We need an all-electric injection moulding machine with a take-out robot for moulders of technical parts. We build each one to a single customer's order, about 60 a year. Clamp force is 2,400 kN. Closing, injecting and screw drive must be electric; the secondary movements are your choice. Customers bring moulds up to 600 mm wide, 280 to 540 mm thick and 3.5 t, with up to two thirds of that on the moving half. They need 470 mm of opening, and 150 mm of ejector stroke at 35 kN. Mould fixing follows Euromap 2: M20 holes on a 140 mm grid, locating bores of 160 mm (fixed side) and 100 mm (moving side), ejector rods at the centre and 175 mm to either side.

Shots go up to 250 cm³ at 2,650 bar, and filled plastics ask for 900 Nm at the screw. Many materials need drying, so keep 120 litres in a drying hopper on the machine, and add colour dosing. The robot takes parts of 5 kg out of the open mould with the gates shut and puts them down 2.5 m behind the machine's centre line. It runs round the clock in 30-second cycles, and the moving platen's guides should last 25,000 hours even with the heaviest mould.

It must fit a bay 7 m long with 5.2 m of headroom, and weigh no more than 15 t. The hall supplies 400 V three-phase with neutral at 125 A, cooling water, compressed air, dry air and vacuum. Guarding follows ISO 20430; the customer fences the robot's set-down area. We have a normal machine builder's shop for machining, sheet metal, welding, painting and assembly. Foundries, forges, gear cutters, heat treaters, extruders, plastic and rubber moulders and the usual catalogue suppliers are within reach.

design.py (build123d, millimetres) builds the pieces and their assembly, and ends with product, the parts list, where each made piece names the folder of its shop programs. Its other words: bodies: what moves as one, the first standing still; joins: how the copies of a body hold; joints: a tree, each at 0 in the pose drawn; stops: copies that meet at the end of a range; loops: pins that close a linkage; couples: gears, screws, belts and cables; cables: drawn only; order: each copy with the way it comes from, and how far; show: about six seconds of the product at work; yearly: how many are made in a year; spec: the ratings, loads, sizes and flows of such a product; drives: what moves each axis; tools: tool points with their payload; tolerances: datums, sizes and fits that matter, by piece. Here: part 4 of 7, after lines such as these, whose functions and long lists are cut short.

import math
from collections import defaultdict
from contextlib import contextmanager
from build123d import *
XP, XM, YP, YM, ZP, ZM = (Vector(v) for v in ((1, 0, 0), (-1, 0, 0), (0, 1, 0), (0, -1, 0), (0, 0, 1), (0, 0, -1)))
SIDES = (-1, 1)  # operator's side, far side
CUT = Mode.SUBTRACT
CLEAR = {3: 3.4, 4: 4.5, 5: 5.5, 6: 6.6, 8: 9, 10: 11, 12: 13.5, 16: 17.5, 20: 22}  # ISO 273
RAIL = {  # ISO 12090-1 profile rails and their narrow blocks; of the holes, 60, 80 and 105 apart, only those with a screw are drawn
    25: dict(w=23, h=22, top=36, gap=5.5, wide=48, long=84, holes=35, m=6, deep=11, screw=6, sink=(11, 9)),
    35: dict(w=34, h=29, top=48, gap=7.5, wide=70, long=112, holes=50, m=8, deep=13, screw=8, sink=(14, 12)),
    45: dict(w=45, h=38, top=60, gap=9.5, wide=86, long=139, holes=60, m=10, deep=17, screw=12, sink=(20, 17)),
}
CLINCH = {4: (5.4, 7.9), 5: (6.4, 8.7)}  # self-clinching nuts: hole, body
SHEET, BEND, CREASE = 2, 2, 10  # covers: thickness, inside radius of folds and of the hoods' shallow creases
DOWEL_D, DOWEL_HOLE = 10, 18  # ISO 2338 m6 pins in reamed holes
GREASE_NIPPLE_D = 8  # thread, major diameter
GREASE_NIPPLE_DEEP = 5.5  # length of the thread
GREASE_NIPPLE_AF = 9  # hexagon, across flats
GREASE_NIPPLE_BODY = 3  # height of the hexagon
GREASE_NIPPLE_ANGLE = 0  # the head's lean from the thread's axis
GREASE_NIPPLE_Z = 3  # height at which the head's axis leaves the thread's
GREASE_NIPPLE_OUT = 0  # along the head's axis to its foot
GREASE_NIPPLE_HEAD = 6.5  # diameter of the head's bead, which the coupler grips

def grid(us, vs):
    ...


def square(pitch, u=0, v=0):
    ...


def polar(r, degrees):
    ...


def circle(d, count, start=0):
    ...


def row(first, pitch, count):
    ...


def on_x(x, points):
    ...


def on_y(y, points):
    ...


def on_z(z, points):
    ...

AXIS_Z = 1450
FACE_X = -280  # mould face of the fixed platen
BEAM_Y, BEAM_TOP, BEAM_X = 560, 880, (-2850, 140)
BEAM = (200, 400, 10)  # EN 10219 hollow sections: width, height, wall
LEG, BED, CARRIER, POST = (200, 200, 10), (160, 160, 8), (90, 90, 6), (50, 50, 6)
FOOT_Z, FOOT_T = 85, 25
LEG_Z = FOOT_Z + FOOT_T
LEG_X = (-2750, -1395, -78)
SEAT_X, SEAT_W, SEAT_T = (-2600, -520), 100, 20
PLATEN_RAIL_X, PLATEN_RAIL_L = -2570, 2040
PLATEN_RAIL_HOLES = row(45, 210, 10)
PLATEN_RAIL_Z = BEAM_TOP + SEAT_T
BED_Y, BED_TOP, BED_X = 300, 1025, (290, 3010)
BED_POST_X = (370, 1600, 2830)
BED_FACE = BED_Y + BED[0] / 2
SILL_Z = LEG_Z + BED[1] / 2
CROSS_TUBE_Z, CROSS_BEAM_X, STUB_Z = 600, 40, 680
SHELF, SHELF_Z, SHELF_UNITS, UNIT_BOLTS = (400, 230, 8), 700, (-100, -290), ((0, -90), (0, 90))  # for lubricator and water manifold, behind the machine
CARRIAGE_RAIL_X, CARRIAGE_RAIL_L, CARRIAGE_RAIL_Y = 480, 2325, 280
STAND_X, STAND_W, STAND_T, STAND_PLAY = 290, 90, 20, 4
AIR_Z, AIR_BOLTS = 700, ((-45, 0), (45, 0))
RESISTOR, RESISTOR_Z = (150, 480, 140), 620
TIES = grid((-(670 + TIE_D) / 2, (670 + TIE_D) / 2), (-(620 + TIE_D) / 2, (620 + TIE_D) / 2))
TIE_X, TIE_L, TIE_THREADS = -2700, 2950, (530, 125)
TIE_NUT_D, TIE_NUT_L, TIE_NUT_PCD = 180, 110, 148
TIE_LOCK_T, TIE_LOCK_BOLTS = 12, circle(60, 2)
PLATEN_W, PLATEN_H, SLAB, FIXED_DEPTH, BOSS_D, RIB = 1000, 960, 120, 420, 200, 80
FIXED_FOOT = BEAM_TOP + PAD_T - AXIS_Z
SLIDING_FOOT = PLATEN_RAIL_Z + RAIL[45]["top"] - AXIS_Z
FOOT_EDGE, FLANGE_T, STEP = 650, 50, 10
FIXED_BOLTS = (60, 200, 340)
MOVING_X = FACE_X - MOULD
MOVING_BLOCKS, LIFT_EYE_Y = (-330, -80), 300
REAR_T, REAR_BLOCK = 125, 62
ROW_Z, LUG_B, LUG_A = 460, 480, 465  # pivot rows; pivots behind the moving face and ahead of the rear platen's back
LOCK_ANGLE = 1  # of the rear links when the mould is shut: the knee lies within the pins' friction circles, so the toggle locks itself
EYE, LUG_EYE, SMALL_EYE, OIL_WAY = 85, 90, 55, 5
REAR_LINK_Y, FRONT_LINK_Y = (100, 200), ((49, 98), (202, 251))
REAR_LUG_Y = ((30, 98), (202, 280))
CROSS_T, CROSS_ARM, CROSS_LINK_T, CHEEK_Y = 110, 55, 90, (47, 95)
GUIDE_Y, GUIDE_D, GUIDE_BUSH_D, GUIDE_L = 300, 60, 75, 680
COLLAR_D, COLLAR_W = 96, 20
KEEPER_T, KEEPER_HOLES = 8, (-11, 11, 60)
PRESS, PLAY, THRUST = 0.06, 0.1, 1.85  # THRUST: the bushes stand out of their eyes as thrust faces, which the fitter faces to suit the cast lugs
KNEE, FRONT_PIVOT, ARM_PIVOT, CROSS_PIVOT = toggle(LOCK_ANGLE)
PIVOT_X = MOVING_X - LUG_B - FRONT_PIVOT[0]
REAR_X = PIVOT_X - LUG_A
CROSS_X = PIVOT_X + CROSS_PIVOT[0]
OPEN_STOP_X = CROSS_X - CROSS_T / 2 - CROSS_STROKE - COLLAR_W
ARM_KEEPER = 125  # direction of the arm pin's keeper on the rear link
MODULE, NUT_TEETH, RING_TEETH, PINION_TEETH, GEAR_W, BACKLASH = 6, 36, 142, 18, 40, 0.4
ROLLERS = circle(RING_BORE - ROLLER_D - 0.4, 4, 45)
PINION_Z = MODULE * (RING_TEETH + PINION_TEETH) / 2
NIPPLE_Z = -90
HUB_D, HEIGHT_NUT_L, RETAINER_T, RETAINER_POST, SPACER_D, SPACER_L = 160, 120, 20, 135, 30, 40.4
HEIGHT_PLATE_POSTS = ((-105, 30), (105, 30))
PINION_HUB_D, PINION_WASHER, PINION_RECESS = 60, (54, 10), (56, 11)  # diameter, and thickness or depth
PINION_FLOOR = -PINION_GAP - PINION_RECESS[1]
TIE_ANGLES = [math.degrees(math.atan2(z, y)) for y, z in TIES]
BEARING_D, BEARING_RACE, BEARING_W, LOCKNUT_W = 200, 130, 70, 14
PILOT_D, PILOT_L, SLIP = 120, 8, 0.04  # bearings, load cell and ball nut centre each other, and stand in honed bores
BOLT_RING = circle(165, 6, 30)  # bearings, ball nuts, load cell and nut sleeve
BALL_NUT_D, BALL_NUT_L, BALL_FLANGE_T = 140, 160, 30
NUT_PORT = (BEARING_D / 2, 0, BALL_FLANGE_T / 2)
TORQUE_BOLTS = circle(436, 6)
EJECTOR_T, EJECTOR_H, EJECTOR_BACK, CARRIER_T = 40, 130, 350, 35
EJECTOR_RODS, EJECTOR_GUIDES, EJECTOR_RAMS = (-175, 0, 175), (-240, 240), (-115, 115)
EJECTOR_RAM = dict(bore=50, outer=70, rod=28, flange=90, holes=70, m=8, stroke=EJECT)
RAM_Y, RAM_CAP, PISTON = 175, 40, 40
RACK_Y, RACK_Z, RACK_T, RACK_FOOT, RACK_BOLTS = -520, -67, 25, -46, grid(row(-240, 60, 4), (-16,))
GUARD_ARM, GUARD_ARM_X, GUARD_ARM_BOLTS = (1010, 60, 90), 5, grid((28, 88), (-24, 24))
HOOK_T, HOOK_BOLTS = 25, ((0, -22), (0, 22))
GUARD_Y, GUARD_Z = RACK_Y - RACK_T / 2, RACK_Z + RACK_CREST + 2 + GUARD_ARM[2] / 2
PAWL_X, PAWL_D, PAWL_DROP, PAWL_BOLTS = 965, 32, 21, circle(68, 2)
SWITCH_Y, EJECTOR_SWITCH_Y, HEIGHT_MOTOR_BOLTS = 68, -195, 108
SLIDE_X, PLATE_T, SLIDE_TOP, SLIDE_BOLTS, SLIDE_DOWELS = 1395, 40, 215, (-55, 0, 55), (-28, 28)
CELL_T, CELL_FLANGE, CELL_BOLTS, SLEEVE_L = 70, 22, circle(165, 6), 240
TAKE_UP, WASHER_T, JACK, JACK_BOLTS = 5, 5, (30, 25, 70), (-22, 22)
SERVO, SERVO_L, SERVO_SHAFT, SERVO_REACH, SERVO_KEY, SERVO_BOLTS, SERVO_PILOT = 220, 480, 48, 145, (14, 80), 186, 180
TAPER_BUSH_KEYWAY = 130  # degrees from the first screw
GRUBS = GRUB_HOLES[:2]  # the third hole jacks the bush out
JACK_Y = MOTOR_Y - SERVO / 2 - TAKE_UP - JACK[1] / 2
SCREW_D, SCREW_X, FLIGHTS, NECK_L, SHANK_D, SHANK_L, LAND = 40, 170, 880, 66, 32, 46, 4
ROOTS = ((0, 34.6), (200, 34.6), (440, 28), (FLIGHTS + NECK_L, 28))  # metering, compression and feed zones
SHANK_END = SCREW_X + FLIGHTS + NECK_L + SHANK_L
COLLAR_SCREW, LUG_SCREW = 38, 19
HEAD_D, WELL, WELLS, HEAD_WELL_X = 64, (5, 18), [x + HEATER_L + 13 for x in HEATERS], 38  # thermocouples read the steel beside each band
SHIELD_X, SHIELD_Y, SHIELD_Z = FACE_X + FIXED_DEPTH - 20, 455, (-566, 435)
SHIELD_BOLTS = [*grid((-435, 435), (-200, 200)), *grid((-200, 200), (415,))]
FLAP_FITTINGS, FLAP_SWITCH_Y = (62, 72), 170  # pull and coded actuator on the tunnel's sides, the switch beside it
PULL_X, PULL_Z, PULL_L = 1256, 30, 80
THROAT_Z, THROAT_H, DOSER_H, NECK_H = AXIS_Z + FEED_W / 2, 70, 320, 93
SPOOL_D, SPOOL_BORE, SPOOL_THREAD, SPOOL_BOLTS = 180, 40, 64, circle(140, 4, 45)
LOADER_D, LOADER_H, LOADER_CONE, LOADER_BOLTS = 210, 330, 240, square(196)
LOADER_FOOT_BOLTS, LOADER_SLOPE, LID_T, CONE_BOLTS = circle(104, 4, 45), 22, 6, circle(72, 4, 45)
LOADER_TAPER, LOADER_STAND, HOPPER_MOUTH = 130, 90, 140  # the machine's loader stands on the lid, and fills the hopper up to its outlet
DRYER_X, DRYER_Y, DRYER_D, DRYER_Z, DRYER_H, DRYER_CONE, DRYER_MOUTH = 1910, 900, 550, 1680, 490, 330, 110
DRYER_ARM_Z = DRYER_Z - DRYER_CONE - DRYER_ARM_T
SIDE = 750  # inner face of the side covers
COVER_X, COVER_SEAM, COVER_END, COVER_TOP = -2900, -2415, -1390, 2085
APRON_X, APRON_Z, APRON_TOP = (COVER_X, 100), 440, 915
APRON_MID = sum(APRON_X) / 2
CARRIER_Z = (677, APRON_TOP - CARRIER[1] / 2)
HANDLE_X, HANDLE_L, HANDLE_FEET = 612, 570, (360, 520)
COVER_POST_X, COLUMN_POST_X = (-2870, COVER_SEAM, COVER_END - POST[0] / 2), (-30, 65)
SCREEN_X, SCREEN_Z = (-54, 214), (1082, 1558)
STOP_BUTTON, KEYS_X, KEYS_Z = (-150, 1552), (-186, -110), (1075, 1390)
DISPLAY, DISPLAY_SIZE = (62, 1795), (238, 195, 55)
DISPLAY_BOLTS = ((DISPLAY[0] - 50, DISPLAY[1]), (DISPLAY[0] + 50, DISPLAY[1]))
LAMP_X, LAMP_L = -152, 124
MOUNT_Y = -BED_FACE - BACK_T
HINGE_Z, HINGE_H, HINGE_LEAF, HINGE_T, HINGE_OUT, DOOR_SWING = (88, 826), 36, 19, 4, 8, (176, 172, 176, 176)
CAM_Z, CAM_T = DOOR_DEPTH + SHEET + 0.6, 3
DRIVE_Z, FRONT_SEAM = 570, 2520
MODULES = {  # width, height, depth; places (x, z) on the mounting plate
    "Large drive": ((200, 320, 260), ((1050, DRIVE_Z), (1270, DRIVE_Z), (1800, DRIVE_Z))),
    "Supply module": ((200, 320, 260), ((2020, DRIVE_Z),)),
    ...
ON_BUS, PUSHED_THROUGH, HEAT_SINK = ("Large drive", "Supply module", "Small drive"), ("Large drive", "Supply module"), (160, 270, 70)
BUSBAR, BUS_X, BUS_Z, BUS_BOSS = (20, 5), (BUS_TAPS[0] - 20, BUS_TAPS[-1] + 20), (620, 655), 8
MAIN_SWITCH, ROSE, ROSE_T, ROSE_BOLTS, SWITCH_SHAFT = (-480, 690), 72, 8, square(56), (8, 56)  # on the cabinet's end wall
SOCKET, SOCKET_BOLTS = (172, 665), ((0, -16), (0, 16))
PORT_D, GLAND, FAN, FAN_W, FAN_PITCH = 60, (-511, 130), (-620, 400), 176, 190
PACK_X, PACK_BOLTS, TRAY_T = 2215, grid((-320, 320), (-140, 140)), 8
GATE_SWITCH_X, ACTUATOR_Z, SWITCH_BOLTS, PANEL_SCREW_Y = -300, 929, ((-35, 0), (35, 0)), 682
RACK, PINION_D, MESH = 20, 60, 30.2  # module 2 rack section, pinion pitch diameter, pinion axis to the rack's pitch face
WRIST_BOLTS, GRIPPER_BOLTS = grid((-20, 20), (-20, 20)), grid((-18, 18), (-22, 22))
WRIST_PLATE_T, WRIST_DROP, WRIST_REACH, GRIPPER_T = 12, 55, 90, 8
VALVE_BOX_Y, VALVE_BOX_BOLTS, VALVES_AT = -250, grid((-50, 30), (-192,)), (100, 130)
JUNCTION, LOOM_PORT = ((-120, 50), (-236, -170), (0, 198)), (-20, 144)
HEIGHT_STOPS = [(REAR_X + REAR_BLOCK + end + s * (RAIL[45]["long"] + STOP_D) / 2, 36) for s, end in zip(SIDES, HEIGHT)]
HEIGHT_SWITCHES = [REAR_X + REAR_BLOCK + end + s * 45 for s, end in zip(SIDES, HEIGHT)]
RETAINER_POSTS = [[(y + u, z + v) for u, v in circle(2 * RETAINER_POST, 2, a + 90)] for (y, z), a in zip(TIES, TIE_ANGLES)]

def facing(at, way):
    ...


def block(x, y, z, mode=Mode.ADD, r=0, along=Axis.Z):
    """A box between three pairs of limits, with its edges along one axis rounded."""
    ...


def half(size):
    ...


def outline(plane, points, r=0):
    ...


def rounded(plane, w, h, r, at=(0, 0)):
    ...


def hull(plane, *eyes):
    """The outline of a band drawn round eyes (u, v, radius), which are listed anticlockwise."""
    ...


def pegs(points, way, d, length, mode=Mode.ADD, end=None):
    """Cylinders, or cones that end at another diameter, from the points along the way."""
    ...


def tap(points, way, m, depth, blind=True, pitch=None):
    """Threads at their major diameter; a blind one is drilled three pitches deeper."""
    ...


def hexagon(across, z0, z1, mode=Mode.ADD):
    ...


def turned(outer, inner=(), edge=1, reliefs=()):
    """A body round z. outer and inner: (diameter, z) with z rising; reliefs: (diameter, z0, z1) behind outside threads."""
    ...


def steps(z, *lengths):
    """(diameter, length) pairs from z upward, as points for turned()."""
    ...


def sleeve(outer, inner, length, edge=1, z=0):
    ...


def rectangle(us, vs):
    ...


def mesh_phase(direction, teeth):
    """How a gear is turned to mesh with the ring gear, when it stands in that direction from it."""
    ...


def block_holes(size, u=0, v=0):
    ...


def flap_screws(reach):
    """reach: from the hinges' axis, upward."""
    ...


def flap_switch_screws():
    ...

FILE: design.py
def fitting(m, engaged, across, length, bore):
    """Origin on the mouth of its port; the taper thread stands 1 out of it."""
    with BuildPart() as part:
        pegs([(0, 0, 1)], ZM, m, engaged + 1)
        hexagon(across, 1, 7)
        pegs([(0, 0, 7)], ZP, across - 1, length - 7)
        pegs([(0, 0, length)], ZM, bore, length + engaged, CUT)
    return part.part


def make_metering_valve():
    return fitting(8, 8, 10, 16, 2)


def make_hose_nipple():
    return fitting(12, 10, 14, 20, 8)


def make_grease_nipple():
    lean = math.radians(GREASE_NIPPLE_ANGLE)
    along = (math.sin(lean), 0, math.cos(lean))
    with BuildPart() as nipple:
        Cylinder(GREASE_NIPPLE_D / 2, GREASE_NIPPLE_DEEP, align=(Align.CENTER, Align.CENTER, Align.MAX))
        chamfer(nipple.edges().group_by(Axis.Z)[0], 0.6)
        with BuildSketch():
            RegularPolygon(GREASE_NIPPLE_AF / 2, 6, major_radius=False, rotation=30)  # a flat faces +x
        extrude(amount=GREASE_NIPPLE_BODY)
        with BuildSketch(Plane(origin=(0, 0, GREASE_NIPPLE_Z), x_dir=(along[2], 0, -along[0]), z_dir=(0, -1, 0))):  # half the head
            f = GREASE_NIPPLE_OUT
            Polygon((0, 0), (3, 0), (3, f), (2.45, f + 1.4), (2.45, f + 2.8), (GREASE_NIPPLE_HEAD / 2, f + 3.8), (GREASE_NIPPLE_HEAD / 2, f + 4.9), (1.6, f + 7.5), (0, f + 7.5), align=None)
        revolve(axis=Axis((0, 0, GREASE_NIPPLE_Z), along))
        with Locations(Plane(origin=(0, 0, GREASE_NIPPLE_Z), x_dir=(along[2], 0, -along[0]), z_dir=along).offset(GREASE_NIPPLE_OUT + 7.5)):
            Cylinder(1, 1, mode=Mode.SUBTRACT)
            with Locations((0, 0, -0.9)):
                Sphere(0.9)  # the ball that closes it
        with Locations((0, 0, -GREASE_NIPPLE_DEEP)):
            Cylinder(1.25, GREASE_NIPPLE_DEEP + GREASE_NIPPLE_Z, align=(Align.CENTER, Align.CENTER, Align.MIN), mode=Mode.SUBTRACT)
    return nipple.part


def make_thermocouple():
    """Origin on the mouth of its well."""
    with BuildPart() as probe:
        turned([(WELL[0] - 0.2, -WELL[1]), (WELL[0] - 0.2, -8), (8, -8), (8, 24), (5, 24), (5, 30)], edge=0)
        hexagon(10, 1, 7)
    return probe.part


def make_dowel(length):
    with BuildPart() as pin:
        sleeve(DOWEL_D, 0, length)
    return pin.part


def make_eye_bolt():
    """DIN 580 M16."""
    with BuildPart() as bolt:
        turned([(16, -27), (16, 0), (35, 0), (35, 5.4), (8, 12)], edge=0)
        with Locations(Location((0, 0, 30.5), (90, 0, 0))):
            Torus(24.5, 7)
    return bolt.part


def make_load_cell():
    """Each flange has its own screws, so that only the screw's thrust passes the gauged waist."""
    with BuildPart() as cell:
        outside = steps(0, (BEARING_D, CELL_FLANGE), (116, CELL_T - 2 * CELL_FLANGE), (BEARING_D, CELL_FLANGE), (PILOT_D - SLIP, PILOT_L))
        turned(outside, steps(0, (PILOT_D, PILOT_L + 1), (100, CELL_T - 1)))
        tap(on_z(0, BOLT_RING), ZP, 12, CELL_FLANGE, False)
        pegs(on_z(0, CELL_BOLTS), ZP, 20, CELL_FLANGE, CUT)
        pegs(on_z(CELL_T, CELL_BOLTS), ZM, CLEAR[12], CELL_FLANGE, CUT)
    return cell.part


def make_shaft_collar():
    with BuildPart() as collar:
        sleeve(COLLAR_D, GUIDE_D + PRESS, COLLAR_W)
        block(half(2), (0, COLLAR_D / 2), (0, COLLAR_W), CUT)
        pegs([(10, COLLAR_SCREW, 10)], XP, 11, 40, CUT)
        pegs([(0, COLLAR_SCREW, 10)], XP, CLEAR[6], 10, CUT)
        tap([(0, COLLAR_SCREW, 10)], XM, 6, 40, False)
    return collar.part


def make_ram(bore, outer, rod, flange, holes, m, stroke, front_flange):
    """A hydraulic cylinder along z from its flange at z = 0."""
    length = stroke + PISTON + 2 * RAM_CAP
    with BuildPart() as barrel:
        pegs([(0, 0, 0)], ZP, outer, length)
        block(half(flange), half(flange), (0, 15), r=6)
        pegs([(0, 0, RAM_CAP)], ZP, bore, stroke + PISTON, CUT)
        pegs([(0, 0, 0 if front_flange else length - RAM_CAP)], ZP, rod + PLAY, RAM_CAP, CUT)
        pegs(on_z(0, square(holes)), ZP, CLEAR[m], 15, CUT)
    return barrel.part


def make_ram_rod(bore, rod, reach, m, thread):
    """From its shoulder at z = 0 to the piston."""
    with BuildPart() as part:
        turned(steps(-thread, (m, thread), (rod, reach), (bore - PLAY, PISTON)), edge=0)
    return part.part


def make_plasticising_screw():
    """Three zones, one right-hand flight of square pitch."""
    tip = SCREW_D / 2 - PLAY
    with BuildPart() as screw:
        turned([(d, z) for z, d in ROOTS], edge=0)
        hexagon(SHANK_D, FLIGHTS + NECK_L, SHANK_END - SCREW_X)
        land = Face(Wire.make_polygon([(r, 0, z) for r, z in rectangle((ROOTS[-1][1] / 2 - 1, tip), (0, LAND))]))
        turn = Solid.sweep(land, Wire([Edge.make_helix(SCREW_D, SCREW_D, tip)]), is_frenet=True)
        first, *turns, last = (Pos(0, 0, k * SCREW_D) * turn for k in range(-1, FLIGHTS // SCREW_D))
        length = Solid.make_cylinder(SCREW_D, FLIGHTS)
        add([first & length, *turns, last & length])
        tap([(0, 0, 0)], ZP, 16, 30)
    return screw.part


def make_heater(inner, length):
    """Slit on top, where a screw draws its lugs together; its terminal box is below."""
    r, mid = inner / 2, length / 2
    with BuildPart() as band:
        sleeve(inner + 22, inner, length)
        block(half(30), (-r - 30, -r - 5), (mid - 20, mid + 20))
        block(half(24), (r + 5, r + 27), (mid - 12, mid + 12))
        block(half(3), (0, r + 27), (0, length), CUT)
        pegs([(0, r + LUG_SCREW, mid)], XP, CLEAR[6], 12, CUT)
        tap([(0, r + LUG_SCREW, mid)], XM, 6, 12, False)
    return band.part


def make_doser():
    sections = ((12, 90), (60, 90), (100, 150), (135, 215), (160, 215), (185, 150), (270, 130), (DOSER_H, 120))
    with BuildPart() as doser:
        turned([(SPOOL_D - 10, 0), (SPOOL_D - 10, 12), *((d, z) for z, d in sections)], steps(0, (SPOOL_BORE, DOSER_H)), 0)
        block(half(90), (-150, -50), (110, 200), r=20, along=Axis.Y)
        block(half(60), (50, 170), (264, 270), r=8)  # slide gate and drain
        pegs([(0, 50, 240)], YP, 40, 70)
        pegs(on_z(0, SPOOL_BOLTS), ZP, CLEAR[8], 12, CUT)
        tap([(0, 0, DOSER_H)], ZM, SPOOL_THREAD, 24, False, 2)
    return doser.part


def loader_top():
    return Plane((0, 0, LOADER_H - 40), x_dir=XP, z_dir=Vector(0, *polar(1, 90 + LOADER_SLOPE)))


def make_loader_body(on_dryer):
    """Origin where its cone begins. On the dryer it stands on a pedestal; on the machine's hopper, on a square flange."""
    d, low, top = LOADER_D, -LOADER_CONE if on_dryer else -LOADER_TAPER, LOADER_H + 20
    pedestal = [(125, low), (125, low + 8), (70, low + 8), (70, low + 60), (100, low + 75)] * on_dryer
    with BuildPart() as body:
        if not on_dryer:
            block(half(224), half(224), (-LOADER_STAND, 6 - LOADER_STAND), r=12)
            pegs([(0, 0, -LOADER_STAND)], ZP, 130, 6, CUT)
            pegs(on_z(-LOADER_STAND, LOADER_BOLTS), ZP, CLEAR[6], 6, CUT)
        turned([*pedestal, (100, -LOADER_TAPER), (d, 0), (d, top)], [*[(60, low)] * on_dryer, (60, -LOADER_TAPER), (d - 6, 0), (d - 6, top)], 0)
        split(bisect_by=loader_top(), keep=Keep.BOTTOM)
        pegs([(0, d / 2 - 2, 190)], YP, 50, 60)
        if on_dryer:
            pegs(on_z(low, LOADER_FOOT_BOLTS), ZP, CLEAR[6], 8, CUT)
    return body.part


def make_loader_lid():
    with BuildPart() as lid:
        extrude(rounded(loader_top(), LOADER_D + 16, LOADER_D + 34, 100), 60)
        fillet(lid.faces().sort_by(Axis(loader_top().origin, loader_top().z_dir))[-1].edges(), 18)
    return lid.part


def make_loader_control():
    with BuildPart() as box:
        block(half(126), (-LOADER_D / 2 - 48, -LOADER_D / 2 + 20), (30, 205), r=10, along=Axis.Y)
        pegs([(0, 0, 0)], ZP, LOADER_D, 300, CUT)
        block(half(100), (-LOADER_D / 2 - 48, -LOADER_D / 2 - 46), (50, 185), CUT)
    return box.part


def make_gate_handle():
    with BuildPart() as handle:
        block(half(24), (-48, -30), (0, HANDLE_L), r=6)
        for z in HANDLE_FEET:
            pegs([(0, 0, z)], YM, 18, 32)
        tap([(0, 0, z) for z in HANDLE_FEET], YM, 6, 14, False)
    return handle.part


def make_hood_pull():
    with BuildPart() as pull:
        block(half(20), (-32, 0), half(PULL_L + 22), r=8, along=Axis.X)
        block(half(20), (-22, 0), half(PULL_L - 22), CUT)
        tap([(0, 0, z) for z in half(PULL_L)], YM, 5, 12, False)
    return pull.part


def make_touch_screen():
    (x0, x1), (z0, z1) = SCREEN_X, (z - AXIS_Z for z in SCREEN_Z)
    with BuildPart() as screen:
        block((x0 - 7, x1 + 7), (SHEET, 20), (z0 - 7, z1 + 7))
        block((x0 + 0.5, x1 - 0.5), (0, SHEET), (z0 + 0.5, z1 - 0.5), r=2, along=Axis.Y)
    return screen.part


def make_key_strip():
    with BuildPart() as keys:
        block(half(KEYS_X[1] - KEYS_X[0]), (-1.5, 0), half(KEYS_Z[1] - KEYS_Z[0]), r=4, along=Axis.Y)
        add([Solid.make_box(18, 1.5, 14, Plane((x - 9, -3, z - 7))) for x, z in grid((-24, 0, 24), row(-90, 23, 11))])
        pegs([(12, -1.5, -135)], YM, 22, 3)
    return keys.part


def make_stop_button():
    """IEC 60947-5-5, in a 22.3 hole; the panel's face is z = 0."""
    with BuildPart() as button:
        turned([(21, -45), (21, -13), (22, -13), (22, 0), (29.5, 0), (29.5, 12), (18, 12), (18, 20), (40, 20), (40, 30), (26, 39)], edge=0)
    return button.part


def make_ring_nut(outer, inner, length):
    with BuildPart() as nut:
        sleeve(outer, inner, length, 0)
    return nut.part


def hexagon_nut(flats, high, m=5):
    with BuildPart() as nut:
        hexagon(flats, 0, high)
        pegs([(0, 0, 0)], ZP, m, high, CUT)
    return nut.part


def make_mount_nut():
    return hexagon_nut(36, 21.5, 24)


def make_switch_nut():
    return hexagon_nut(24, 4, 18)


def make_clinch_nut(m):
    hole, body = CLINCH[m]
    with BuildPart() as nut:
        turned(steps(-0.9, (hole, 0.9), (body, 2)), steps(-0.9, (m, 2.9)), 0)
    return nut.part


def make_nut():
    return hexagon_nut(8, 4.7)


def make_grommet(hole, wall, bore):
    with BuildPart() as grommet:
        turned(steps(-3, (hole + 8, 3), (hole + PRESS, wall + 3)), steps(-3, (bore, wall + 6)), 0.5)
    return grommet.part


def make_display_case():
    w, h, deep = DISPLAY_SIZE
    with BuildPart() as case:
        block(half(w), (-deep, 0), half(h), r=8, along=Axis.Y)
        block((-82, 82), (-deep, 3 - deep), (-80, 62), CUT)
        tap([(x - DISPLAY[0], 0, z - DISPLAY[1]) for x, z in DISPLAY_BOLTS], YM, 5, 12, False)
    return case.part


def make_display_glass():
    with BuildPart() as glass:
        block((-80.5, 80.5), (1 - DISPLAY_SIZE[2], 3 - DISPLAY_SIZE[2]), (-78.5, 60.5))
    return glass.part


def make_status_lamp():
    with BuildPart() as lamp:
        block(half(LAMP_L), half(48), (0, 52), r=14, along=Axis.Y)
        tap([(x, 0, 0) for x in (-40, 40)], ZP, 4, 10, False)
    return lamp.part


def make_corner_lamp():
    """Wraps a lower corner of the beam's end, which lies in x, y > 0, z < 0."""
    with BuildPart() as lamp:
        extrude(outline(Plane.XY.offset(-40), [(-10, -10), (84, -10), (84, 24), (24, 24), (24, 84), (-10, 84)], 9), 50)
        block((0, 84), (0, 84), (-40, 0), CUT)
    return lamp.part


def hinge_leaf(side, z):
    """side: 1 the frame's leaf, -1 the door's. The pin is the z axis, the cabinet's face y = HINGE_OUT."""
    block((side * 6.2, side * (HINGE_LEAF + 5 * (side < 0))), (HINGE_OUT - HINGE_T, HINGE_OUT), half(HINGE_H))
    for z0, z1 in z:
        pegs([(0, 0, z0)], ZP, 12, z1 - z0)
        block((0, side * 7), (HINGE_OUT - HINGE_T, HINGE_OUT - 1), (z0, z1))
    pegs([(12 if side > 0 else -17, HINGE_OUT, v) for v in (-9, 9)], YM, CLEAR[4], HINGE_T, CUT)


def make_frame_leaf():
    with BuildPart() as leaf:
        hinge_leaf(1, ((-HINGE_H / 2, -8.05), (8.05, HINGE_H / 2)))
        pegs([(0, 0, -9)], ZP, 6, 18)
    return leaf.part


def make_door_leaf():
    with BuildPart() as leaf:
        hinge_leaf(-1, ((-8, 8),))
        pegs([(0, 0, -9)], ZP, 6.1, 18, CUT)
    return leaf.part


def make_lock_body():
    """The door's face is z = 0, the inside +z."""
    with BuildPart() as body:
        turned(steps(-4, (28, 4), (20, CAM_Z - 0.1)), steps(-4, (16.1, 4), (12.1, CAM_Z - 0.1)), 0)
    return body.part


def make_lock_key():
    """The double-bit insert, whose square carries the cam."""
    with BuildPart() as insert:
        turned(steps(-4, (16, 3.9), (12, CAM_Z + 0.1)), edge=0)
        block(half(8), half(8), (CAM_Z, CAM_Z + CAM_T - 0.1))
        block(half(3), half(10), (-4, -1), CUT)
        tap([(0, 0, CAM_Z + CAM_T)], ZM, 5, 12, False)
    return insert.part


def make_lock_cam():
    with BuildPart() as cam:
        extrude(hull(Plane.XY.offset(CAM_Z), (0, 0, 10), (37, 0, 9)), CAM_T)
        block(half(8), half(8), (CAM_Z, CAM_Z + CAM_T - 0.1), CUT)
        pegs([(0, 0, CAM_Z)], ZP, CLEAR[5], CAM_T, CUT)
    return cam.part


def module_case(w, h, deep):
    """A unit that touches its wall with y = 0."""
    block(half(w), (-5, 0), half(h + 40))
    block(half(w), (-deep, 0), half(h))
    block(half(w - 14), (10 - deep, 50 - deep), (-5 - h / 2, -h / 2))  # its keyed plugs
    pegs([(0, 0, v * (h / 2 + 10)) for v in SIDES], YM, CLEAR[5], 5, CUT)


def bus_terminals(name):
    return [(0, -MODULES[name][0][2] - BUS_BOSS, z - DRIVE_Z) for z in BUS_Z]


def make_module(name):
    (w, h, deep), places = MODULES[name]
    with BuildPart() as unit:
        module_case(w, h, deep)
        add([Solid.make_box(w - 16, 3, 4, Plane((8 - w / 2, -deep, h / 2 - z))) for z in row(16, 10, 4)], mode=CUT)
        if name in ON_BUS:
            pegs(bus_terminals(name), YP, 16, BUS_BOSS)
            tap(bus_terminals(name), YP, 6, 12, False)
        if name in PUSHED_THROUGH:
            add([Solid.make_box(4, HEAT_SINK[2], HEAT_SINK[1], Plane((x, 0, -HEAT_SINK[1] / 2))) for x in row(-HEAT_SINK[0] / 2, 13, 13)])
        if name == "Isolator":
            pegs([(w / 2, MAIN_SWITCH[0] - MOUNT_Y, MAIN_SWITCH[1] - places[0][1])], XM, SWITCH_SHAFT[0] + PLAY, 25, CUT)
    return unit.part


def make_brake_resistor():
    w, h, deep = RESISTOR
    with BuildPart() as cage:
        module_case(w, h, deep)
        add([Solid.make_box(w - 30, 3, 8, Plane((15 - w / 2, -deep, z))) for z in row(36 - h / 2, 25, 17)], mode=CUT)
    return cage.part

def make_busbar_cover():
    """It snaps over the outer edges of both bars."""
    (x0, x1), z0, z1 = BUS_X, BUS_Z[0] - BUSBAR[0] / 2, BUS_Z[1] + BUSBAR[0] / 2
    with BuildPart() as cover:
        block((x0 - 4, x1 + 4), (-16, BUS_BOSS - 0.5), (z0 - 2, z1 + 2))
        block((x0 - 2, x1 + 2), (-14, BUS_BOSS), (z0, z1), CUT)
        for z, inward in ((z0, 1), (z1, -1)):
            block((x0, x1), (-BUSBAR[1] - 2, -BUSBAR[1]), (z, z + 2 * inward))
            extrude(outline(Plane.YZ.offset(x0 + 60), [(0.05, z), (3, z), (0.6, z + 0.6 * inward), (0.05, z + 0.6 * inward)]), x1 - x0 - 120)
    return cover.part


def make_switch_rose():
    """The wall's face is z = 0; the handle's lug runs in its quarter slot."""
    with BuildPart() as rose:
        block(half(ROSE), half(ROSE), (0, ROSE_T), r=5)
        pegs([(0, 0, 0)], ZP, 20.1, ROSE_T, CUT)
        with BuildSketch(Plane.XY.offset(ROSE_T - 4)):
            Circle(22)
            with Locations((-3, -3)):
                Rectangle(30, 30, align=Align.MIN, mode=Mode.INTERSECT)
        extrude(amount=4, mode=CUT)
        pegs(on_z(0, ROSE_BOLTS), ZP, CLEAR[4], ROSE_T, CUT)
    return rose.part


def make_switch_handle():
    d, reach = SWITCH_SHAFT
    with BuildPart() as handle:
        turned(steps(-reach, (d, reach - 4), (28, 3.9), (20, ROSE_T + 0.2), (48, 6)), edge=0)
        block((9, 21), half(6), (ROSE_T - 3.5, ROSE_T + 1))
        block(half(64), half(18), (ROSE_T + 5, ROSE_T + 32), r=6)
        pegs([(22, -9, ROSE_T + 20)], YP, 9, 18, CUT)
    return handle.part


def make_service_socket():
    with BuildPart() as socket:
        block(half(50), (-16, 0), half(54), r=10, along=Axis.Y)
        pegs([(0, -16, -2)], YM, 44, 8, end=38)
        pegs([(-14, -19, 21)], XP, 8, 28)
        tap(on_y(0, SOCKET_BOLTS), YM, 4, 10, False)
    return socket.part


def make_cabinet_fan():
    """The wall's face is z = 0; louvres and filter lie outside."""
    with BuildPart() as fan:
        block(half(FAN_PITCH + 14), half(FAN_PITCH + 14), (0, 8), r=4)
        block(half(FAN_W), half(FAN_W), (-70, 18), r=10)
        pegs([(0, 0, -70)], ZP, FAN_W - 12, 4, CUT)
        add([Solid.make_box(FAN_W - 24, 8, 8, Plane((12 - FAN_W / 2, y - 4, 10))) for y in row(-70, 14, 11)], mode=CUT)
        pegs(on_z(0, square(FAN_PITCH)), ZP, CLEAR[4], 8, CUT)
    return fan.part


def make_mains_gland():
    with BuildPart() as gland:
        turned(steps(-14, (63, 14), (74, 14), (66, 26)), steps(-14, (46, 54)), 0)
    return gland.part


def footed(size, bolts, m, t=6):
    """A foot plate with its bolt holes."""
    block(half(size[0]), half(size[1]), (0, t), r=4)
    pegs(on_z(0, bolts), ZP, CLEAR[m], t, CUT)


def make_hydraulic_pack():
    with BuildPart() as pack:
        footed((690, 340), PACK_BOLTS, 8)
        block(half(580), half(330), (0, 260), r=15)
        pegs([(-270, 0, 335)], XP, 160, 330)
        pegs([(60, 0, 335)], XP, 110, 110)
        block((170, 280), half(180), (260, 390))
    return pack.part


def make_lubricator():
    with BuildPart() as pump:
        footed((110, 210), UNIT_BOLTS, 8)
        block(half(100), half(140), (0, 60))
        pegs([(0, 0, 60)], ZP, 100, 110)
    return pump.part


def make_water_manifold():
    with BuildPart() as manifold:
        footed((80, 210), UNIT_BOLTS, 8)
        block(half(60), half(150), (0, 50))
        pegs([(0, y, 50) for y in row(-54, 36, 4)], ZP, 24, 60)
    return manifold.part


def coded_head(w, high):
    with BuildPart() as head:
        footed((88, w), SWITCH_BOLTS, 5)
        block(half(54), half(w), (0, high))
    return head.part


def make_gate_switch():
    return coded_head(26, 26)


def make_gate_actuator():
    return coded_head(22, 32)


def make_guard_bolt():
    with BuildPart() as case:
        footed((84, GUARD_ARM[1]), PAWL_BOLTS, 6)
        block(half(54), half(54), (0, 110), r=4)
        pegs([(0, 0, 0)], ZP, PAWL_D, 40, CUT)
        block(half(38.1), half(38.1), (40 - PAWL_DROP, 50), CUT)
    return case.part


def make_guard_plunger():
    with BuildPart() as plunger:
        sleeve(PAWL_D - PLAY, 0, GUARD_ARM[2] + 41, z=-GUARD_ARM[2])
        block(half(38), half(38), (40, 50))
    return plunger.part


def make_air_unit():
    with BuildPart() as unit:
        footed((110, 50), AIR_BOLTS, 6)
        block(half(66), half(60), (0, 66), r=6)
        pegs([(0, -30, 36)], YM, 50, 100)
        pegs([(0, 30, 36)], YP, 40, 50)
    return unit.part


def make_junction_box():
    with BuildPart() as box:
        block(*JUNCTION, r=6, along=Axis.Y)
        tap(on_z(0, VALVE_BOX_BOLTS), ZP, 6, 12, False)
    return box.part


def make_valve_island():
    with BuildPart() as valves:
        footed((160, 70), ((-70, 0), (70, 0)), 5)
        for x in row(-45, 30, 4):
            block((x - 14, x + 14), half(70), (0, 65))
    return valves.part


def make_wrist_case():
    """Origin on the swivel axis."""
    with BuildPart() as case:
        block(half(64), half(60), (-30, WRIST_DROP), r=8, along=Axis.Y)
        block(half(64), half(60), (30, WRIST_DROP))
        pegs([(0, -30, 0)], YP, 24.1, 60, CUT)
        tap(on_z(WRIST_DROP, WRIST_BOLTS), ZM, 6, 12, False)
    return case.part


def make_wrist_yoke():
    with BuildPart() as yoke:
        pegs([(0, -40, 0)], YP, 24, 80)
        for y in (-30.1, 40):
            extrude(hull(Plane.XZ.offset(-y), (0, 0, 22), (0, 24 - WRIST_REACH, 23)), 9.9)
        block(half(52), half(80), (-WRIST_REACH, 14 - WRIST_REACH))
        tap(on_z(-WRIST_REACH, GRIPPER_BOLTS), ZP, 6, 14, False)
    return yoke.part


def make_vacuum_cup():
    with BuildPart() as cup:
        turned([(40, -44), (22, -36), (34, -30), (22, -24), (34, -18), (16, -10), (16, 0), (8, 0), (8, 18)], [(37, -44), (4, -34), (4, 18)], 0)
    return cup.part


# ================================================================ where each copy stands, in the order of assembly
PLACES, BODY_OF, JOINS, STEPS, SCREWS = defaultdict(list), {}, [], [[]], {}
CAP, BUTTON, SUNK, HEX = ("Cap screw", "ISO4762"), ("Button screw", "ISO7380"), ("Countersunk screw", "ISO10642"), ("Hex bolt", "ISO4017")


def at(point, z=ZP, x=None):
    return (facing(point, z) if x is None else Plane(Vector(point), x_dir=x, z_dir=z)).location


def axial(x, y=0, z=0, way=XP, turn=0):
    """A round piece along the machine, at y and z from its axis."""
    return at((x, y, AXIS_Z + z), way) * Rot(0, 0, turn)


def sided(point, side):
    """A piece drawn for the operator's side, turned round for the far one."""
    return at(point, ZP, XM * side)


def lay(piece, place, body="frame", **joins):
    PLACES[piece].append(place if isinstance(place, Location) else Pos(place))
    copy = f"{piece}-{len(PLACES[piece])}"
    BODY_OF[copy] = body
    JOINS.extend([copy, other, how] for how, others in joins.items() for other in ([others] if isinstance(others, str) else others))
    return copy


def put(copies, *moves):
    """moves: the way back out, from its place."""
    moves = [[round(c, 2) for c in move] for move in moves]
    how = {"path": moves} if len(moves) > 1 else {"from": list(Vector(moves[0]).normalized()), "travel": Vector(moves[0]).length} if moves else {}
    STEPS[-1].append({"put": list(copies), **how})


def fit(piece, place, *moves, body="frame", **joins):
    copy = lay(piece, place, body, **joins)
    put([copy], *moves)
    return copy


def fit_all(piece, places, *moves, body="frame", **joins):
    copies = [lay(piece, place, body, **joins) for place in places]
    put(copies, *moves)
    return copies


def bolts(into, kind, m, length, points, way, *way_in, singly=False):
    """Screws whose heads bear at the points; they go in along the way."""
    name = f"{kind[0]} M{m}x{length}"
    SCREWS[name] = f"{kind[1]} M{m}x{length}"
    for some in [[p] for p in points] if singly else [points]:
        fit_all(name, [at(p, -way) for p in some], *(way_in or [-way * (length + 5)]), body=BODY_OF[into])


@contextmanager
def group(name, *moves):
    """Built aside, then brought in as one."""
    STEPS.append([])
    yield
    steps = STEPS.pop()
    STEPS[-1].append({"group": name, "steps": steps})
    put([f"@{name}"], *moves)


def across(x, points):
    """Points given as (y, z) from the machine's axis."""
    return [(x, y, AXIS_Z + z) for y, z in points]


def on_copy(copy, points):
    piece, number = copy.rsplit("-", 1)
    return [(PLACES[piece][int(number) - 1] * Pos(p)).position for p in points]


def lay_rail(piece, size, place, holes, length, body="frame"):
    up = Plane(place).z_dir
    rail = fit(piece, place, up * 200, body=body)
    bolts(rail, CAP, RAIL[size]["screw"], length, on_copy(rail, [(x, 0, RAIL[size]["h"] - RAIL[size]["sink"][1]) for x in holes]), -up)


def lay_rack(piece, place, holes, length, body):
    up = Plane(place).z_dir
    rack = fit(piece, place, up * 100, body=body)
    bolts(rack, CAP, 6, length, on_copy(rack, [(x, 0, RACK - 7) for x in holes]), -up)


def bolt_blocks(blocks, size, t, length, kind=CAP, way_in=()):
    """Through a plate of thickness t."""
    points = [p for copy in blocks for p in on_copy(copy, on_z(RAIL[size]["top"] + t, block_holes(size)))]
    foot, top = on_copy(blocks[0], [(0, 0, 0), (0, 0, 1)])
    bolts(blocks[0], kind, RAIL[size]["m"], length, points, foot - top, *way_in)


def weld_frame():
    beam_z, bed_z = BEAM_TOP - BEAM[1] / 2, BED_TOP - BED[1] / 2
    inner, bed_inner = BEAM[0] / 2 - BEAM_Y, BED[0] / 2 - BED_Y
    near = fit("Clamp beam", (BEAM_X[0], -BEAM_Y, beam_z))
    cross = fit("Cross beam", (CROSS_BEAM_X, inner, beam_z), YP * 300, weld=near)
    tubes = fit_all("Cross tube", [(x, 0, CROSS_TUBE_Z) for x in LEG_X[:2]], YP * 300, weld=near)
    far = fit("Clamp beam", (BEAM_X[0], BEAM_Y, beam_z), YP * 300, weld=[cross, *tubes])
    feet, posts, beds, carriers = [], {}, [], []
    for s, beam in zip(SIDES, (near, far)):
        for x in LEG_X:
            leg = fit("Leg", (x, s * BEAM_Y, LEG_Z), ZM * 100, weld=beam)
            feet.append((x, s * BEAM_Y))
            fit("Leg foot", (*feet[-1], FOOT_Z), ZM * 60, weld=leg)
        fit("Rail seat", (SEAT_X[0], s * BEAM_Y, BEAM_TOP), ZP * 100, weld=beam)
        fit("Platen pad", (FACE_X, s * BEAM_Y, BEAM_TOP), ZP * 100, weld=beam)
    stubs = fit_all("Bed stub", [(BEAM_X[1], s * BED_Y, STUB_Z) for s in SIDES], XP * 300, weld=cross)
    for k, x in enumerate(BED_POST_X):
        for s, stub in zip(SIDES, stubs):
            posts[k, s] = fit("Bed post", (x, s * BED_Y, LEG_Z), XP * 300, weld=stub)
            if s > 0 or x == BED_POST_X[-1]:  # no mount stands behind the cabinet, where no spanner reaches
                feet.append((x, s * BED_Y))
                fit("Post foot", (*feet[-1], FOOT_Z), ZM * 60, weld=posts[k, s])
        fit("Bed tie", (x, bed_inner, SILL_Z), XP * 300, weld=[posts[k, s] for s in SIDES])
        if x != BED_POST_X[-1]:
            stubs = [fit("Sill", (x + BED[0] / 2, s * BED_Y, SILL_Z), XP * 300, weld=posts[k, s]) for s in SIDES]
    fit("Pack tray", (PACK_X, 0, SILL_Z + BED[1] / 2), ZP * 800, weld=stubs)
    for s in SIDES:
        beds.append(fit("Bed beam", (BED_X[0], s * BED_Y, bed_z), ZP * 300, weld=[posts[k, s] for k in range(3)]))
        fit("Beam cap", (BED_X[1], s * BED_Y, bed_z), XP * 100, weld=beds[-1])
        fit("Bed seat", (CARRIAGE_RAIL_X, s * CARRIAGE_RAIL_Y, BED_TOP), ZP * 100, weld=beds[-1])
    fit_all("Bed tie", [(x, bed_inner, bed_z) for x in BED_POST_X], ZP * 300, weld=beds)
    stand = fit("Stand plate", (STAND_X, 0, BED_TOP), ZP * 100, weld=beds)
    fit_all("Stand post", [(STAND_X, s * RAM_Y, BED_TOP + STAND_T) for s in SIDES], ZP * 100, weld=stand)
    ties = [fit("Bed tie", (BED_POST_X[1], BED_FACE, z), YP * 300, weld=base) for z, base in ((SILL_Z, posts[1, 1]), (bed_z, beds[1]))]
    column = fit("Dryer column", (BED_POST_X[1], DRYER_Y, LEG_Z), YP * 300, weld=ties)
    feet.append((BED_POST_X[1], DRYER_Y))
    fit("Post foot", (*feet[-1], FOOT_Z), ZM * 60, weld=column)
    fit("Dryer arm", (DRYER_X, DRYER_Y, DRYER_ARM_Z), ZP * 100, weld=column)
    shelf = fit("Service shelf", (BED_POST_X[1] - BED[0] / 2, DRYER_Y, SHELF_Z), XM * 100, weld=column)
    post_y, rail_z = SIDE - POST[0] / 2, COVER_TOP - POST[1] / 2
    for s, beam, upper in zip(SIDES, (near, far), ("Near carrier", "Far carrier")):
        y = s * (SIDE - CARRIER[0] / 2)
        fit("Lower carrier", sided((APRON_MID, y, CARRIER_Z[0]), s), YP * s * 200, weld=beam)
        carrier = fit(upper, (APRON_MID, y, CARRIER_Z[1]), YP * s * 200, weld=beam)
        uprights = [fit(piece, (x, s * post_y, APRON_TOP), ZP * 100, weld=carrier) for piece, x in zip(("Corner post", "Cover post", "Cover post"), COVER_POST_X)]
        fit_all("Column post", [(x, s * post_y, APRON_TOP) for x in COLUMN_POST_X], ZP * 100, weld=carrier)
        carriers.append(fit("Top rail", (COVER_POST_X[0] - POST[0] / 2, s * post_y, rail_z), ZP * 100, weld=uprights))
    fit("Cross rail", (COVER_POST_X[0], POST[0] - SIDE, rail_z), ZP * 100, weld=carriers)
    fit_all("Mount nut", [at(p, ZM) for p in on_z(FOOT_Z, feet)], ZM * 50)
    fit_all("Levelling mount", on_z(0, feet), ZM * 150)
    air = fit("Air unit", at((BED_POST_X[1] + BED[0] / 2, DRYER_Y, AIR_Z), XP), XP * 600)
    bolts(air, CAP, 6, 16, on_copy(air, on_z(6, AIR_BOLTS)), XM)
    resistor = fit("Brake resistor", sided((BED_POST_X[1], DRYER_Y + BED[1] / 2, RESISTOR_Z), 1), YP * 300)
    bolts(resistor, CAP, 5, 12, on_copy(resistor, [(0, -5, z) for z in half(RESISTOR[1] + 20)]), YM)
    for x, piece in zip(SHELF_UNITS, ("Lubricator", "Water manifold")):
        unit = fit(piece, on_copy(shelf, [(x, 0, SHELF[2])])[0], ZP * 1500)
        bolts(unit, CAP, 8, 16, on_copy(unit, on_z(6, UNIT_BOLTS)), ZM)
    pack = fit("Hydraulic pack", (PACK_X, 0, SILL_Z + BED[1] / 2 + TRAY_T), YM * 800)
    bolts(pack, HEX, 8, 16, on_copy(pack, on_z(6, PACK_BOLTS)), ZM)


def pivot(point, v, y=0):
    return Vector(PIVOT_X + point[0], y, AXIS_Z + v * point[1])


def link_at(start, end, v, span):
    """A toggle link of the upper (v = 1) or lower row, between two planes of y."""
    return at(pivot(start, v, sorted(span)[v > 0]), YM * v, pivot(end, v) - pivot(start, v))


def pin_link(piece, point, v, reach, toward, body, sides=(-1,)):
    pin = fit(piece, at(pivot(point, v, -reach), YP, toward), YM * (2 * reach + 600), body=body)
    for s in sides:
        keeper = fit("Keeper", at(pivot(point, v, s * reach), YP * s, toward), YP * s * 600, body=body)
        bolts(pin, CAP, 8, 20, on_copy(keeper, [(x, 0, KEEPER_T) for x in KEEPER_HOLES]), YM * s)


def bush_eyes(link, piece, points, v, y, eye):
    """The bushes of a link, turned so that their holes meet its oil ways, and its metering valves."""
    origin, side = on_copy(link, [(0, 0, 0), (0, 1, 0)])
    out, body = side - origin, BODY_OF[link]
    fit_all(piece, [at(pivot(p, v, y[0]), YP, out) for p in points], YM * 120, body=body, press=link)
    fit_all("Metering valve", [at(pivot(p, v, sum(y) / 2) + out * eye, out, YP) for p in points], out * 40, body=body)


def clamp_on(piece, place, screw, move, body, on):
    """A slit collar or band, with the screw that draws it shut."""
    copy = fit(piece, place, move, body=body, clamp=on)
    bolts(copy, CAP, 6, 25, on_copy(copy, [screw]), -Plane(place).x_dir)


def cap_end(x, y, body):
    bolts(fit("End cap", axial(x, y), XP * 100, body=body), CAP, 20, 50, across(x + COLLAR_W, [(y, 0)]), XM)


def thrust_bearing(x, way, body, turning, move):
    put([lay("Thrust bearing", axial(x, way=way), body), lay("Thrust bearing ring", axial(x, way=way), turning)], move)


def build_clamp():
    rear, moving, head, rows = "rear platen", "moving platen", "crosshead", {1: "upper", -1: "lower"}
    rail_end = PLATEN_RAIL_X + PLATEN_RAIL_L + RAIL[45]["long"]
    blocks = {}
    for s in SIDES:
        lay_rail("Platen rail", 45, Pos(PLATEN_RAIL_X, s * BEAM_Y, PLATEN_RAIL_Z), PLATEN_RAIL_HOLES, 35)
    for x, body in ((REAR_X + REAR_BLOCK, rear), *((MOVING_X + x, moving) for x in MOVING_BLOCKS)):
        blocks.setdefault(body, []).extend(fit_all("Rail block 45", [(x, s * BEAM_Y, PLATEN_RAIL_Z) for s in SIDES], XP * (rail_end - x), ZP * 1300, body=body))
    fit_all("End stop", [(x, s * BEAM_Y + y, PLATEN_RAIL_Z) for s in SIDES for x, y in HEIGHT_STOPS], ZP * 100)
    fit_all("Proximity switch", [(x, -BEAM_Y - SWITCH_Y, AXIS_Z + SLIDING_FOOT + STEP - 2) for x in HEIGHT_SWITCHES], ZP * 1300)
    fit_all("Switch nut", [(x, -BEAM_Y - SWITCH_Y, BEAM_TOP) for x in HEIGHT_SWITCHES], ZP * 1300)

    with group("rear platen", ZP * 1400):
        platen = fit("Rear platen", (REAR_X, 0, AXIS_Z), body=rear)
        fit_all("Tie bar bush", [axial(REAR_X, y, z) for y, z in TIES], XM * 150, body=rear, press=platen)
        rods = fit_all("Guide rod", [axial(CROSS_X + CROSS_T / 2 - GUIDE_L, s * GUIDE_Y) for s in SIDES], XP * 700, body=rear, press=platen)
        fit_all("Stop ring", [axial(REAR_X + REAR_T, s * GUIDE_Y) for s in SIDES], XP * 700, body=rear)
        for rod, s in zip(rods, SIDES):
            clamp_on("Shaft collar", axial(OPEN_STOP_X, s * GUIDE_Y, turn=90 - 90 * s), (10, COLLAR_SCREW, 10), XP * 700, rear, rod)
        with group("crosshead", XP * 1100):
            cross = fit("Crosshead", (CROSS_X, 0, AXIS_Z), body=head)
            fit_all("Guide bush", [axial(CROSS_X - CROSS_T / 2, s * GUIDE_Y, turn=90) for s in SIDES], XP * 150, body=head, press=cross)
            fit_all("Metering valve", across(CROSS_X, [(s * GUIDE_Y, CROSS_ARM) for s in SIDES]), ZP * 40, body=head)
            nut = lay("Clamp ball nut", axial(CROSS_X + CROSS_T / 2), head)
            put([nut, lay("Clamp spindle", axial(REAR_X), "clamp spindle")], XP * 1000)
            fit("Metering valve", at(on_copy(nut, [NUT_PORT])[0], YP), YP * 40, body=head)
            bolts(cross, CAP, 12, 55, across(CROSS_X + CROSS_T / 2 + BALL_FLANGE_T, BOLT_RING), XM)
        for s in SIDES:
            cap_end(CROSS_X + CROSS_T / 2, s * GUIDE_Y, rear)
        thrust_bearing(REAR_X, XM, rear, "clamp spindle", XM * 300)
        bolts(platen, CAP, 12, 90, across(REAR_X - BEARING_W, BOLT_RING), XP)
        fit("Lock nut", axial(REAR_X - BEARING_W, way=XM), XM * 200, body="clamp spindle")
        put([lay("Clamp motor", axial(REAR_X, way=XM), rear), lay("Clamp rotor", axial(REAR_X, way=XM), "clamp spindle")], XM * 300)
        bolts(platen, CAP, 16, 45, across(REAR_X - 20, TORQUE_BOLTS), XP)
        for v, name in rows.items():
            links, small = f"{name} rear links", f"{name} crosshead link"
            with group(small, XP * 600):
                link = fit("Crosshead link", link_at(CROSS_PIVOT, ARM_PIVOT, v, half(CROSS_LINK_T)), body=small)
                bush_eyes(link, "Small bush", (CROSS_PIVOT, ARM_PIVOT), v, half(CROSS_LINK_T), SMALL_EYE)
            pin_link("Crosshead pin", CROSS_PIVOT, v, CHEEK_Y[1], ZM * v, head)
            for s in SIDES:
                span = sorted(s * y for y in REAR_LINK_Y)
                with group(f"{name} rear link {s + 1}", ZP * v * 500):
                    link = fit("Rear link", link_at((0, ROW_Z), KNEE, v, span), body=links)
                    bush_eyes(link, "Toggle bush", ((0, ROW_Z), KNEE), v, span, EYE)
            pin_link("Rear pin", (0, ROW_Z), v, REAR_LUG_Y[1][1], XM, rear)
            x, z = polar(1, ARM_KEEPER - LOCK_ANGLE)
            fit_all("Arm spacer", [at(pivot(ARM_PIVOT, v, s * CHEEK_Y[0]), YP * s) for s in SIDES], ZP * v * 400, body=links)
            pin_link("Arm pin", ARM_PIVOT, v, REAR_LINK_Y[1], Vector(x, 0, v * z), links, SIDES)
    bolt_blocks(blocks[rear], 45, FLANGE_T, 65)

    with group("moving platen", ZP * 1400):
        platen = fit("Moving platen", (MOVING_X, 0, AXIS_Z), body=moving)
        for s in SIDES:
            fit_all("Toggle bush", [at(pivot(FRONT_PIVOT, v, s * REAR_LINK_Y[0]), YP * s, ZP * v) for v in SIDES], YP * s * 500, body=moving, press=platen)
        for v in SIDES:
            fit_all("Metering valve", [at(pivot(FRONT_PIVOT, v, s * sum(REAR_LINK_Y) / 2) + ZP * v * LUG_EYE, ZP * v) for s in SIDES], ZP * v * 100, body=moving)
        back = MOVING_X - EJECTOR_BACK
        fit_all("Ejector guide", [axial(back, y) for y in EJECTOR_GUIDES], XM * 400, body=moving)
        with group("ejector", XM * 600):
            plate = fit("Ejector plate", (back, 0, AXIS_Z), body="ejector")
            fit_all("Ejector bush", [axial(back, y, turn=90) for y in EJECTOR_GUIDES], XM * 60, body="ejector", press=plate)
            fit_all("Metering valve", across(back + EJECTOR_T / 2, [(y, EJECTOR_H / 2) for y in EJECTOR_GUIDES]), ZP * 40, body="ejector")
            fit_all("Ejector rod", [axial(back + EJECTOR_T, y) for y in EJECTOR_RODS], XP * 60, body="ejector")
        fit("Ejector carrier", (back - CARRIER_T, 0, AXIS_Z), XM * 300, body=moving)
        bolts(platen, CAP, 16, 60, across(back - CARRIER_T, [(y, 0) for y in EJECTOR_GUIDES]), XP)
        for y in EJECTOR_RAMS:
            put([lay("Ejector cylinder", axial(back - CARRIER_T, y, way=XM), moving), lay("Ejector piston rod", axial(back, y, way=XM), "ejector")], XM * 300)
            bolts(platen, CAP, 8, 35, across(back - CARRIER_T - 15, square(EJECTOR_RAM["holes"], y)), XP)
        fit("Proximity switch", axial(back - 1, EJECTOR_SWITCH_Y), XM * 300, body=moving)
        fit("Switch nut", axial(back - CARRIER_T, EJECTOR_SWITCH_Y, way=XM), XM * 300, body=moving)
    bolt_blocks(blocks[moving], 45, FLANGE_T, 65, way_in=(ZP * 70, XM * 30, ZP * 1200))  # past the clamping ears
    for v, name in rows.items():
        links, along = f"{name} front links", pivot(FRONT_PIVOT, v) - pivot(KNEE, v)
        for span in FRONT_LINK_Y[::-1]:
            for s in SIDES:
                aside = [] if v > 0 else [ZP * 250, YP * s * (400 - span[0])]
                fit("Front link", link_at(KNEE, FRONT_PIVOT, v, [s * y for y in span]), *aside, ZP * 1200, body=links)
        for point, toward in ((KNEE, along), (FRONT_PIVOT, -along)):
            fit("Link spacer", at(pivot(point, v, -FRONT_LINK_Y[0][0]), YP), *([] if v > 0 else [ZP * 200, XP * (-1300 - pivot(point, v).X), YP * 450]), ZP * 1200, body=links)
            pin_link("Link pin", point, v, FRONT_LINK_Y[1][1], toward, links, SIDES)
    fit("Guard rack", (MOVING_X, RACK_Y, AXIS_Z + RACK_Z), XM * 100, ZP * 800, body=moving)
    bolts(platen, CAP, 16, 50, [(MOVING_X + x, RACK_Y - RACK_T, AXIS_Z + RACK_Z + z) for x, z in RACK_BOLTS], YP)
    arm = fit("Guard arm", (REAR_X + GUARD_ARM_X, GUARD_Y, AXIS_Z + GUARD_Z), YM * 40, ZP * 800, body=rear)
    bolts(arm, CAP, 20, 90, on_copy(arm, on_y(-GUARD_ARM[1] / 2, GUARD_ARM_BOLTS)), YP)
    hook = fit("Rack hook", on_copy(arm, [(GUARD_ARM[0], 0, 0)])[0], YM * 90, ZP * 900, body=rear)
    bolts(arm, CAP, 12, 40, on_copy(hook, on_x(HOOK_T, HOOK_BOLTS)), XM)
    seat = on_copy(arm, [(PAWL_X, 0, GUARD_ARM[2] / 2)])[0]
    bolt = lay("Guard bolt", seat, rear)
    put([bolt, lay("Guard plunger", seat, "guard bolt")], ZP * 800)
    bolts(bolt, CAP, 6, 16, on_copy(bolt, on_z(6, PAWL_BOLTS)), ZM)

    fixed = fit("Fixed platen", (FACE_X, 0, AXIS_Z), ZP * 1400)
    bolts(fixed, CAP, 20, 90, on_copy(fixed, on_z(FIXED_FOOT + FLANGE_T + STEP, grid(FIXED_BOLTS, half(2 * BEAM_Y)))), ZM)
    with group("purge shield", XP * 40, ZP * 1400):
        shield = fit("Purge shield", (SHIELD_X, 0, AXIS_Z))
        fit_all("Clinch nut M4", [at(p, XM) for p in across(SHIELD_X, flap_screws(12))], XM * 50, press=shield)
        fit_all("Clinch nut M5", [at(p, XM) for p in across(SHIELD_X, flap_switch_screws())], XM * 50, press=shield)
        switch = fit("Gate switch", at((SHIELD_X + SHEET, FLAP_SWITCH_Y, AXIS_Z + FLAP_FITTINGS[1]), XP, ZP), XP * 50)
        bolts(switch, CAP, 5, 10, on_copy(switch, on_z(6, SWITCH_BOLTS)), XM)
    bolts(fixed, BUTTON, 6, 12, across(SHIELD_X + SHEET, SHIELD_BOLTS), XM)
    for y, z in TIES:
        fit("Tie nut", axial(FACE_X + FIXED_DEPTH, y, z), XP * 20, YP * math.copysign(600, y))
    fit_all("Tie bar", [axial(TIE_X, y, z) for y, z in TIES], XM * 3200)
    for y, z in TIES:
        fit("Tie bar lock", axial(TIE_X + TIE_L, y, z), XP * 20, YP * math.copysign(600, y))
    for length, holes in ((140, circle(TIE_NUT_PCD, 2)), (30, TIE_LOCK_BOLTS)):
        bolts(fixed, CAP, 12, length, across(TIE_X + TIE_L + TIE_LOCK_T, [(y + u, z + v) for y, z in TIES for u, v in holes]), XM)
    out, platen = XM * 700, "Rear platen-1"
    fit_all("Ring guide", [axial(REAR_X, y, z, XM) for y, z in ROLLERS], out, body=rear)
    bolts(platen, CAP, 12, 80, across(REAR_X - GEAR_W, ROLLERS), XP)
    fit("Ring gear", axial(REAR_X), XM * 100, XM * 600, body="ring gear")
    for k, ((y, z), angle) in enumerate(zip(TIES, TIE_ANGLES)):
        fit("Height nut", axial(REAR_X, y, z, turn=mesh_phase(angle, NUT_TEETH)), out, body=f"height nut {k + 1}")
    posts = [*(p for pair in RETAINER_POSTS for p in pair), *((y, PINION_Z + z) for y, z in HEIGHT_PLATE_POSTS)]
    fit_all("Spacer", [axial(REAR_X, y, z, XM) for y, z in posts], out, body=rear)
    face, phase = REAR_X - SPACER_L - RETAINER_T, mesh_phase(90, PINION_TEETH)
    fit_all("Retainer", [axial(face, y, z, turn=angle) for (y, z), angle in zip(TIES, TIE_ANGLES)], out, body=rear)
    with group("height drive", out):
        plate = fit("Height plate", axial(face, 0, PINION_Z), body=rear)
        shaft = lay("Height motor shaft", axial(face, 0, PINION_Z, turn=phase), "height pinion")
        put([lay("Height motor", axial(face, 0, PINION_Z), rear), shaft], XM * 100)
        bolts(plate, CAP, 8, 30, across(face - 14, square(HEIGHT_MOTOR_BOLTS, 0, PINION_Z)), XP)
        fit("Height pinion", axial(REAR_X, 0, PINION_Z, turn=phase), XP * 80, body="height pinion")
        washer = fit("Pinion washer", axial(REAR_X + PINION_FLOOR, 0, PINION_Z), XP * 40, body="height pinion")
        bolts(shaft, SUNK, 12, 30, on_copy(washer, [(0, 0, PINION_WASHER[1])]), XM)
    bolts(platen, CAP, 12, 80, across(face, posts), XP)
    for k, place in enumerate(PLACES["Height nut"], 1):
        port = place * at(((HUB_D - PLAY) / 2, 0, NIPPLE_Z), XP)
        fit("Grease nipple", port, Plane(port).z_dir * 20, XM * 500, body=f"height nut {k}")


def belt_drive(x, y, body, turning, pulley_x):
    """The motor's flange stands at x and its shaft points to -x."""
    place = at((x, y, AXIS_Z), XM, YM)
    shaft = lay("Servo shaft", place, turning)
    motor = lay("Servo motor", place, body)
    put([motor, shaft], XP * 200)
    fit_all("Motor washer", [axial(x - PLATE_T, u, v, XM) for u, v in square(SERVO_BOLTS, y)], XM * 300, body=body)
    bolts(motor, CAP, 12, 70, across(x - PLATE_T - WASHER_T, square(SERVO_BOLTS, y)), XP)
    outward = YP * math.copysign(1, y)
    with group(f"{turning} jack", XP * 600):
        jack = fit("Jack block", Vector(x, 0, AXIS_Z) + outward * JACK_Y, body=body)
        bolts(jack, HEX, 12, 40, [Vector(x + JACK[0] / 2, y, AXIS_Z) - outward * (SERVO / 2 + 40)], outward)
    bolts(jack, CAP, 10, 45, on_copy(jack, [(JACK[0], 0, z) for z in JACK_BOLTS]), XM)
    end = at((pulley_x, y, AXIS_Z), XP, YM) * Rot(0, 0, -TAPER_BUSH_KEYWAY)
    with group(f"{turning} pulley", XM * 150):
        pulley = fit("Small pulley", end, body=turning)
        fit("Taper bush", end, XM * 60, body=turning, clamp=[pulley, shaft])
    fit_all("Bush screw", [end * Pos(*p) for p in GRUBS], XM * 30, body=turning)


def wind_belt(x, y, body):
    STEPS[-1].append({"put": [lay("Belt", at((x, 0, AXIS_Z), XP, Vector(0, y, 0)), body)], "in_place": "wound"})
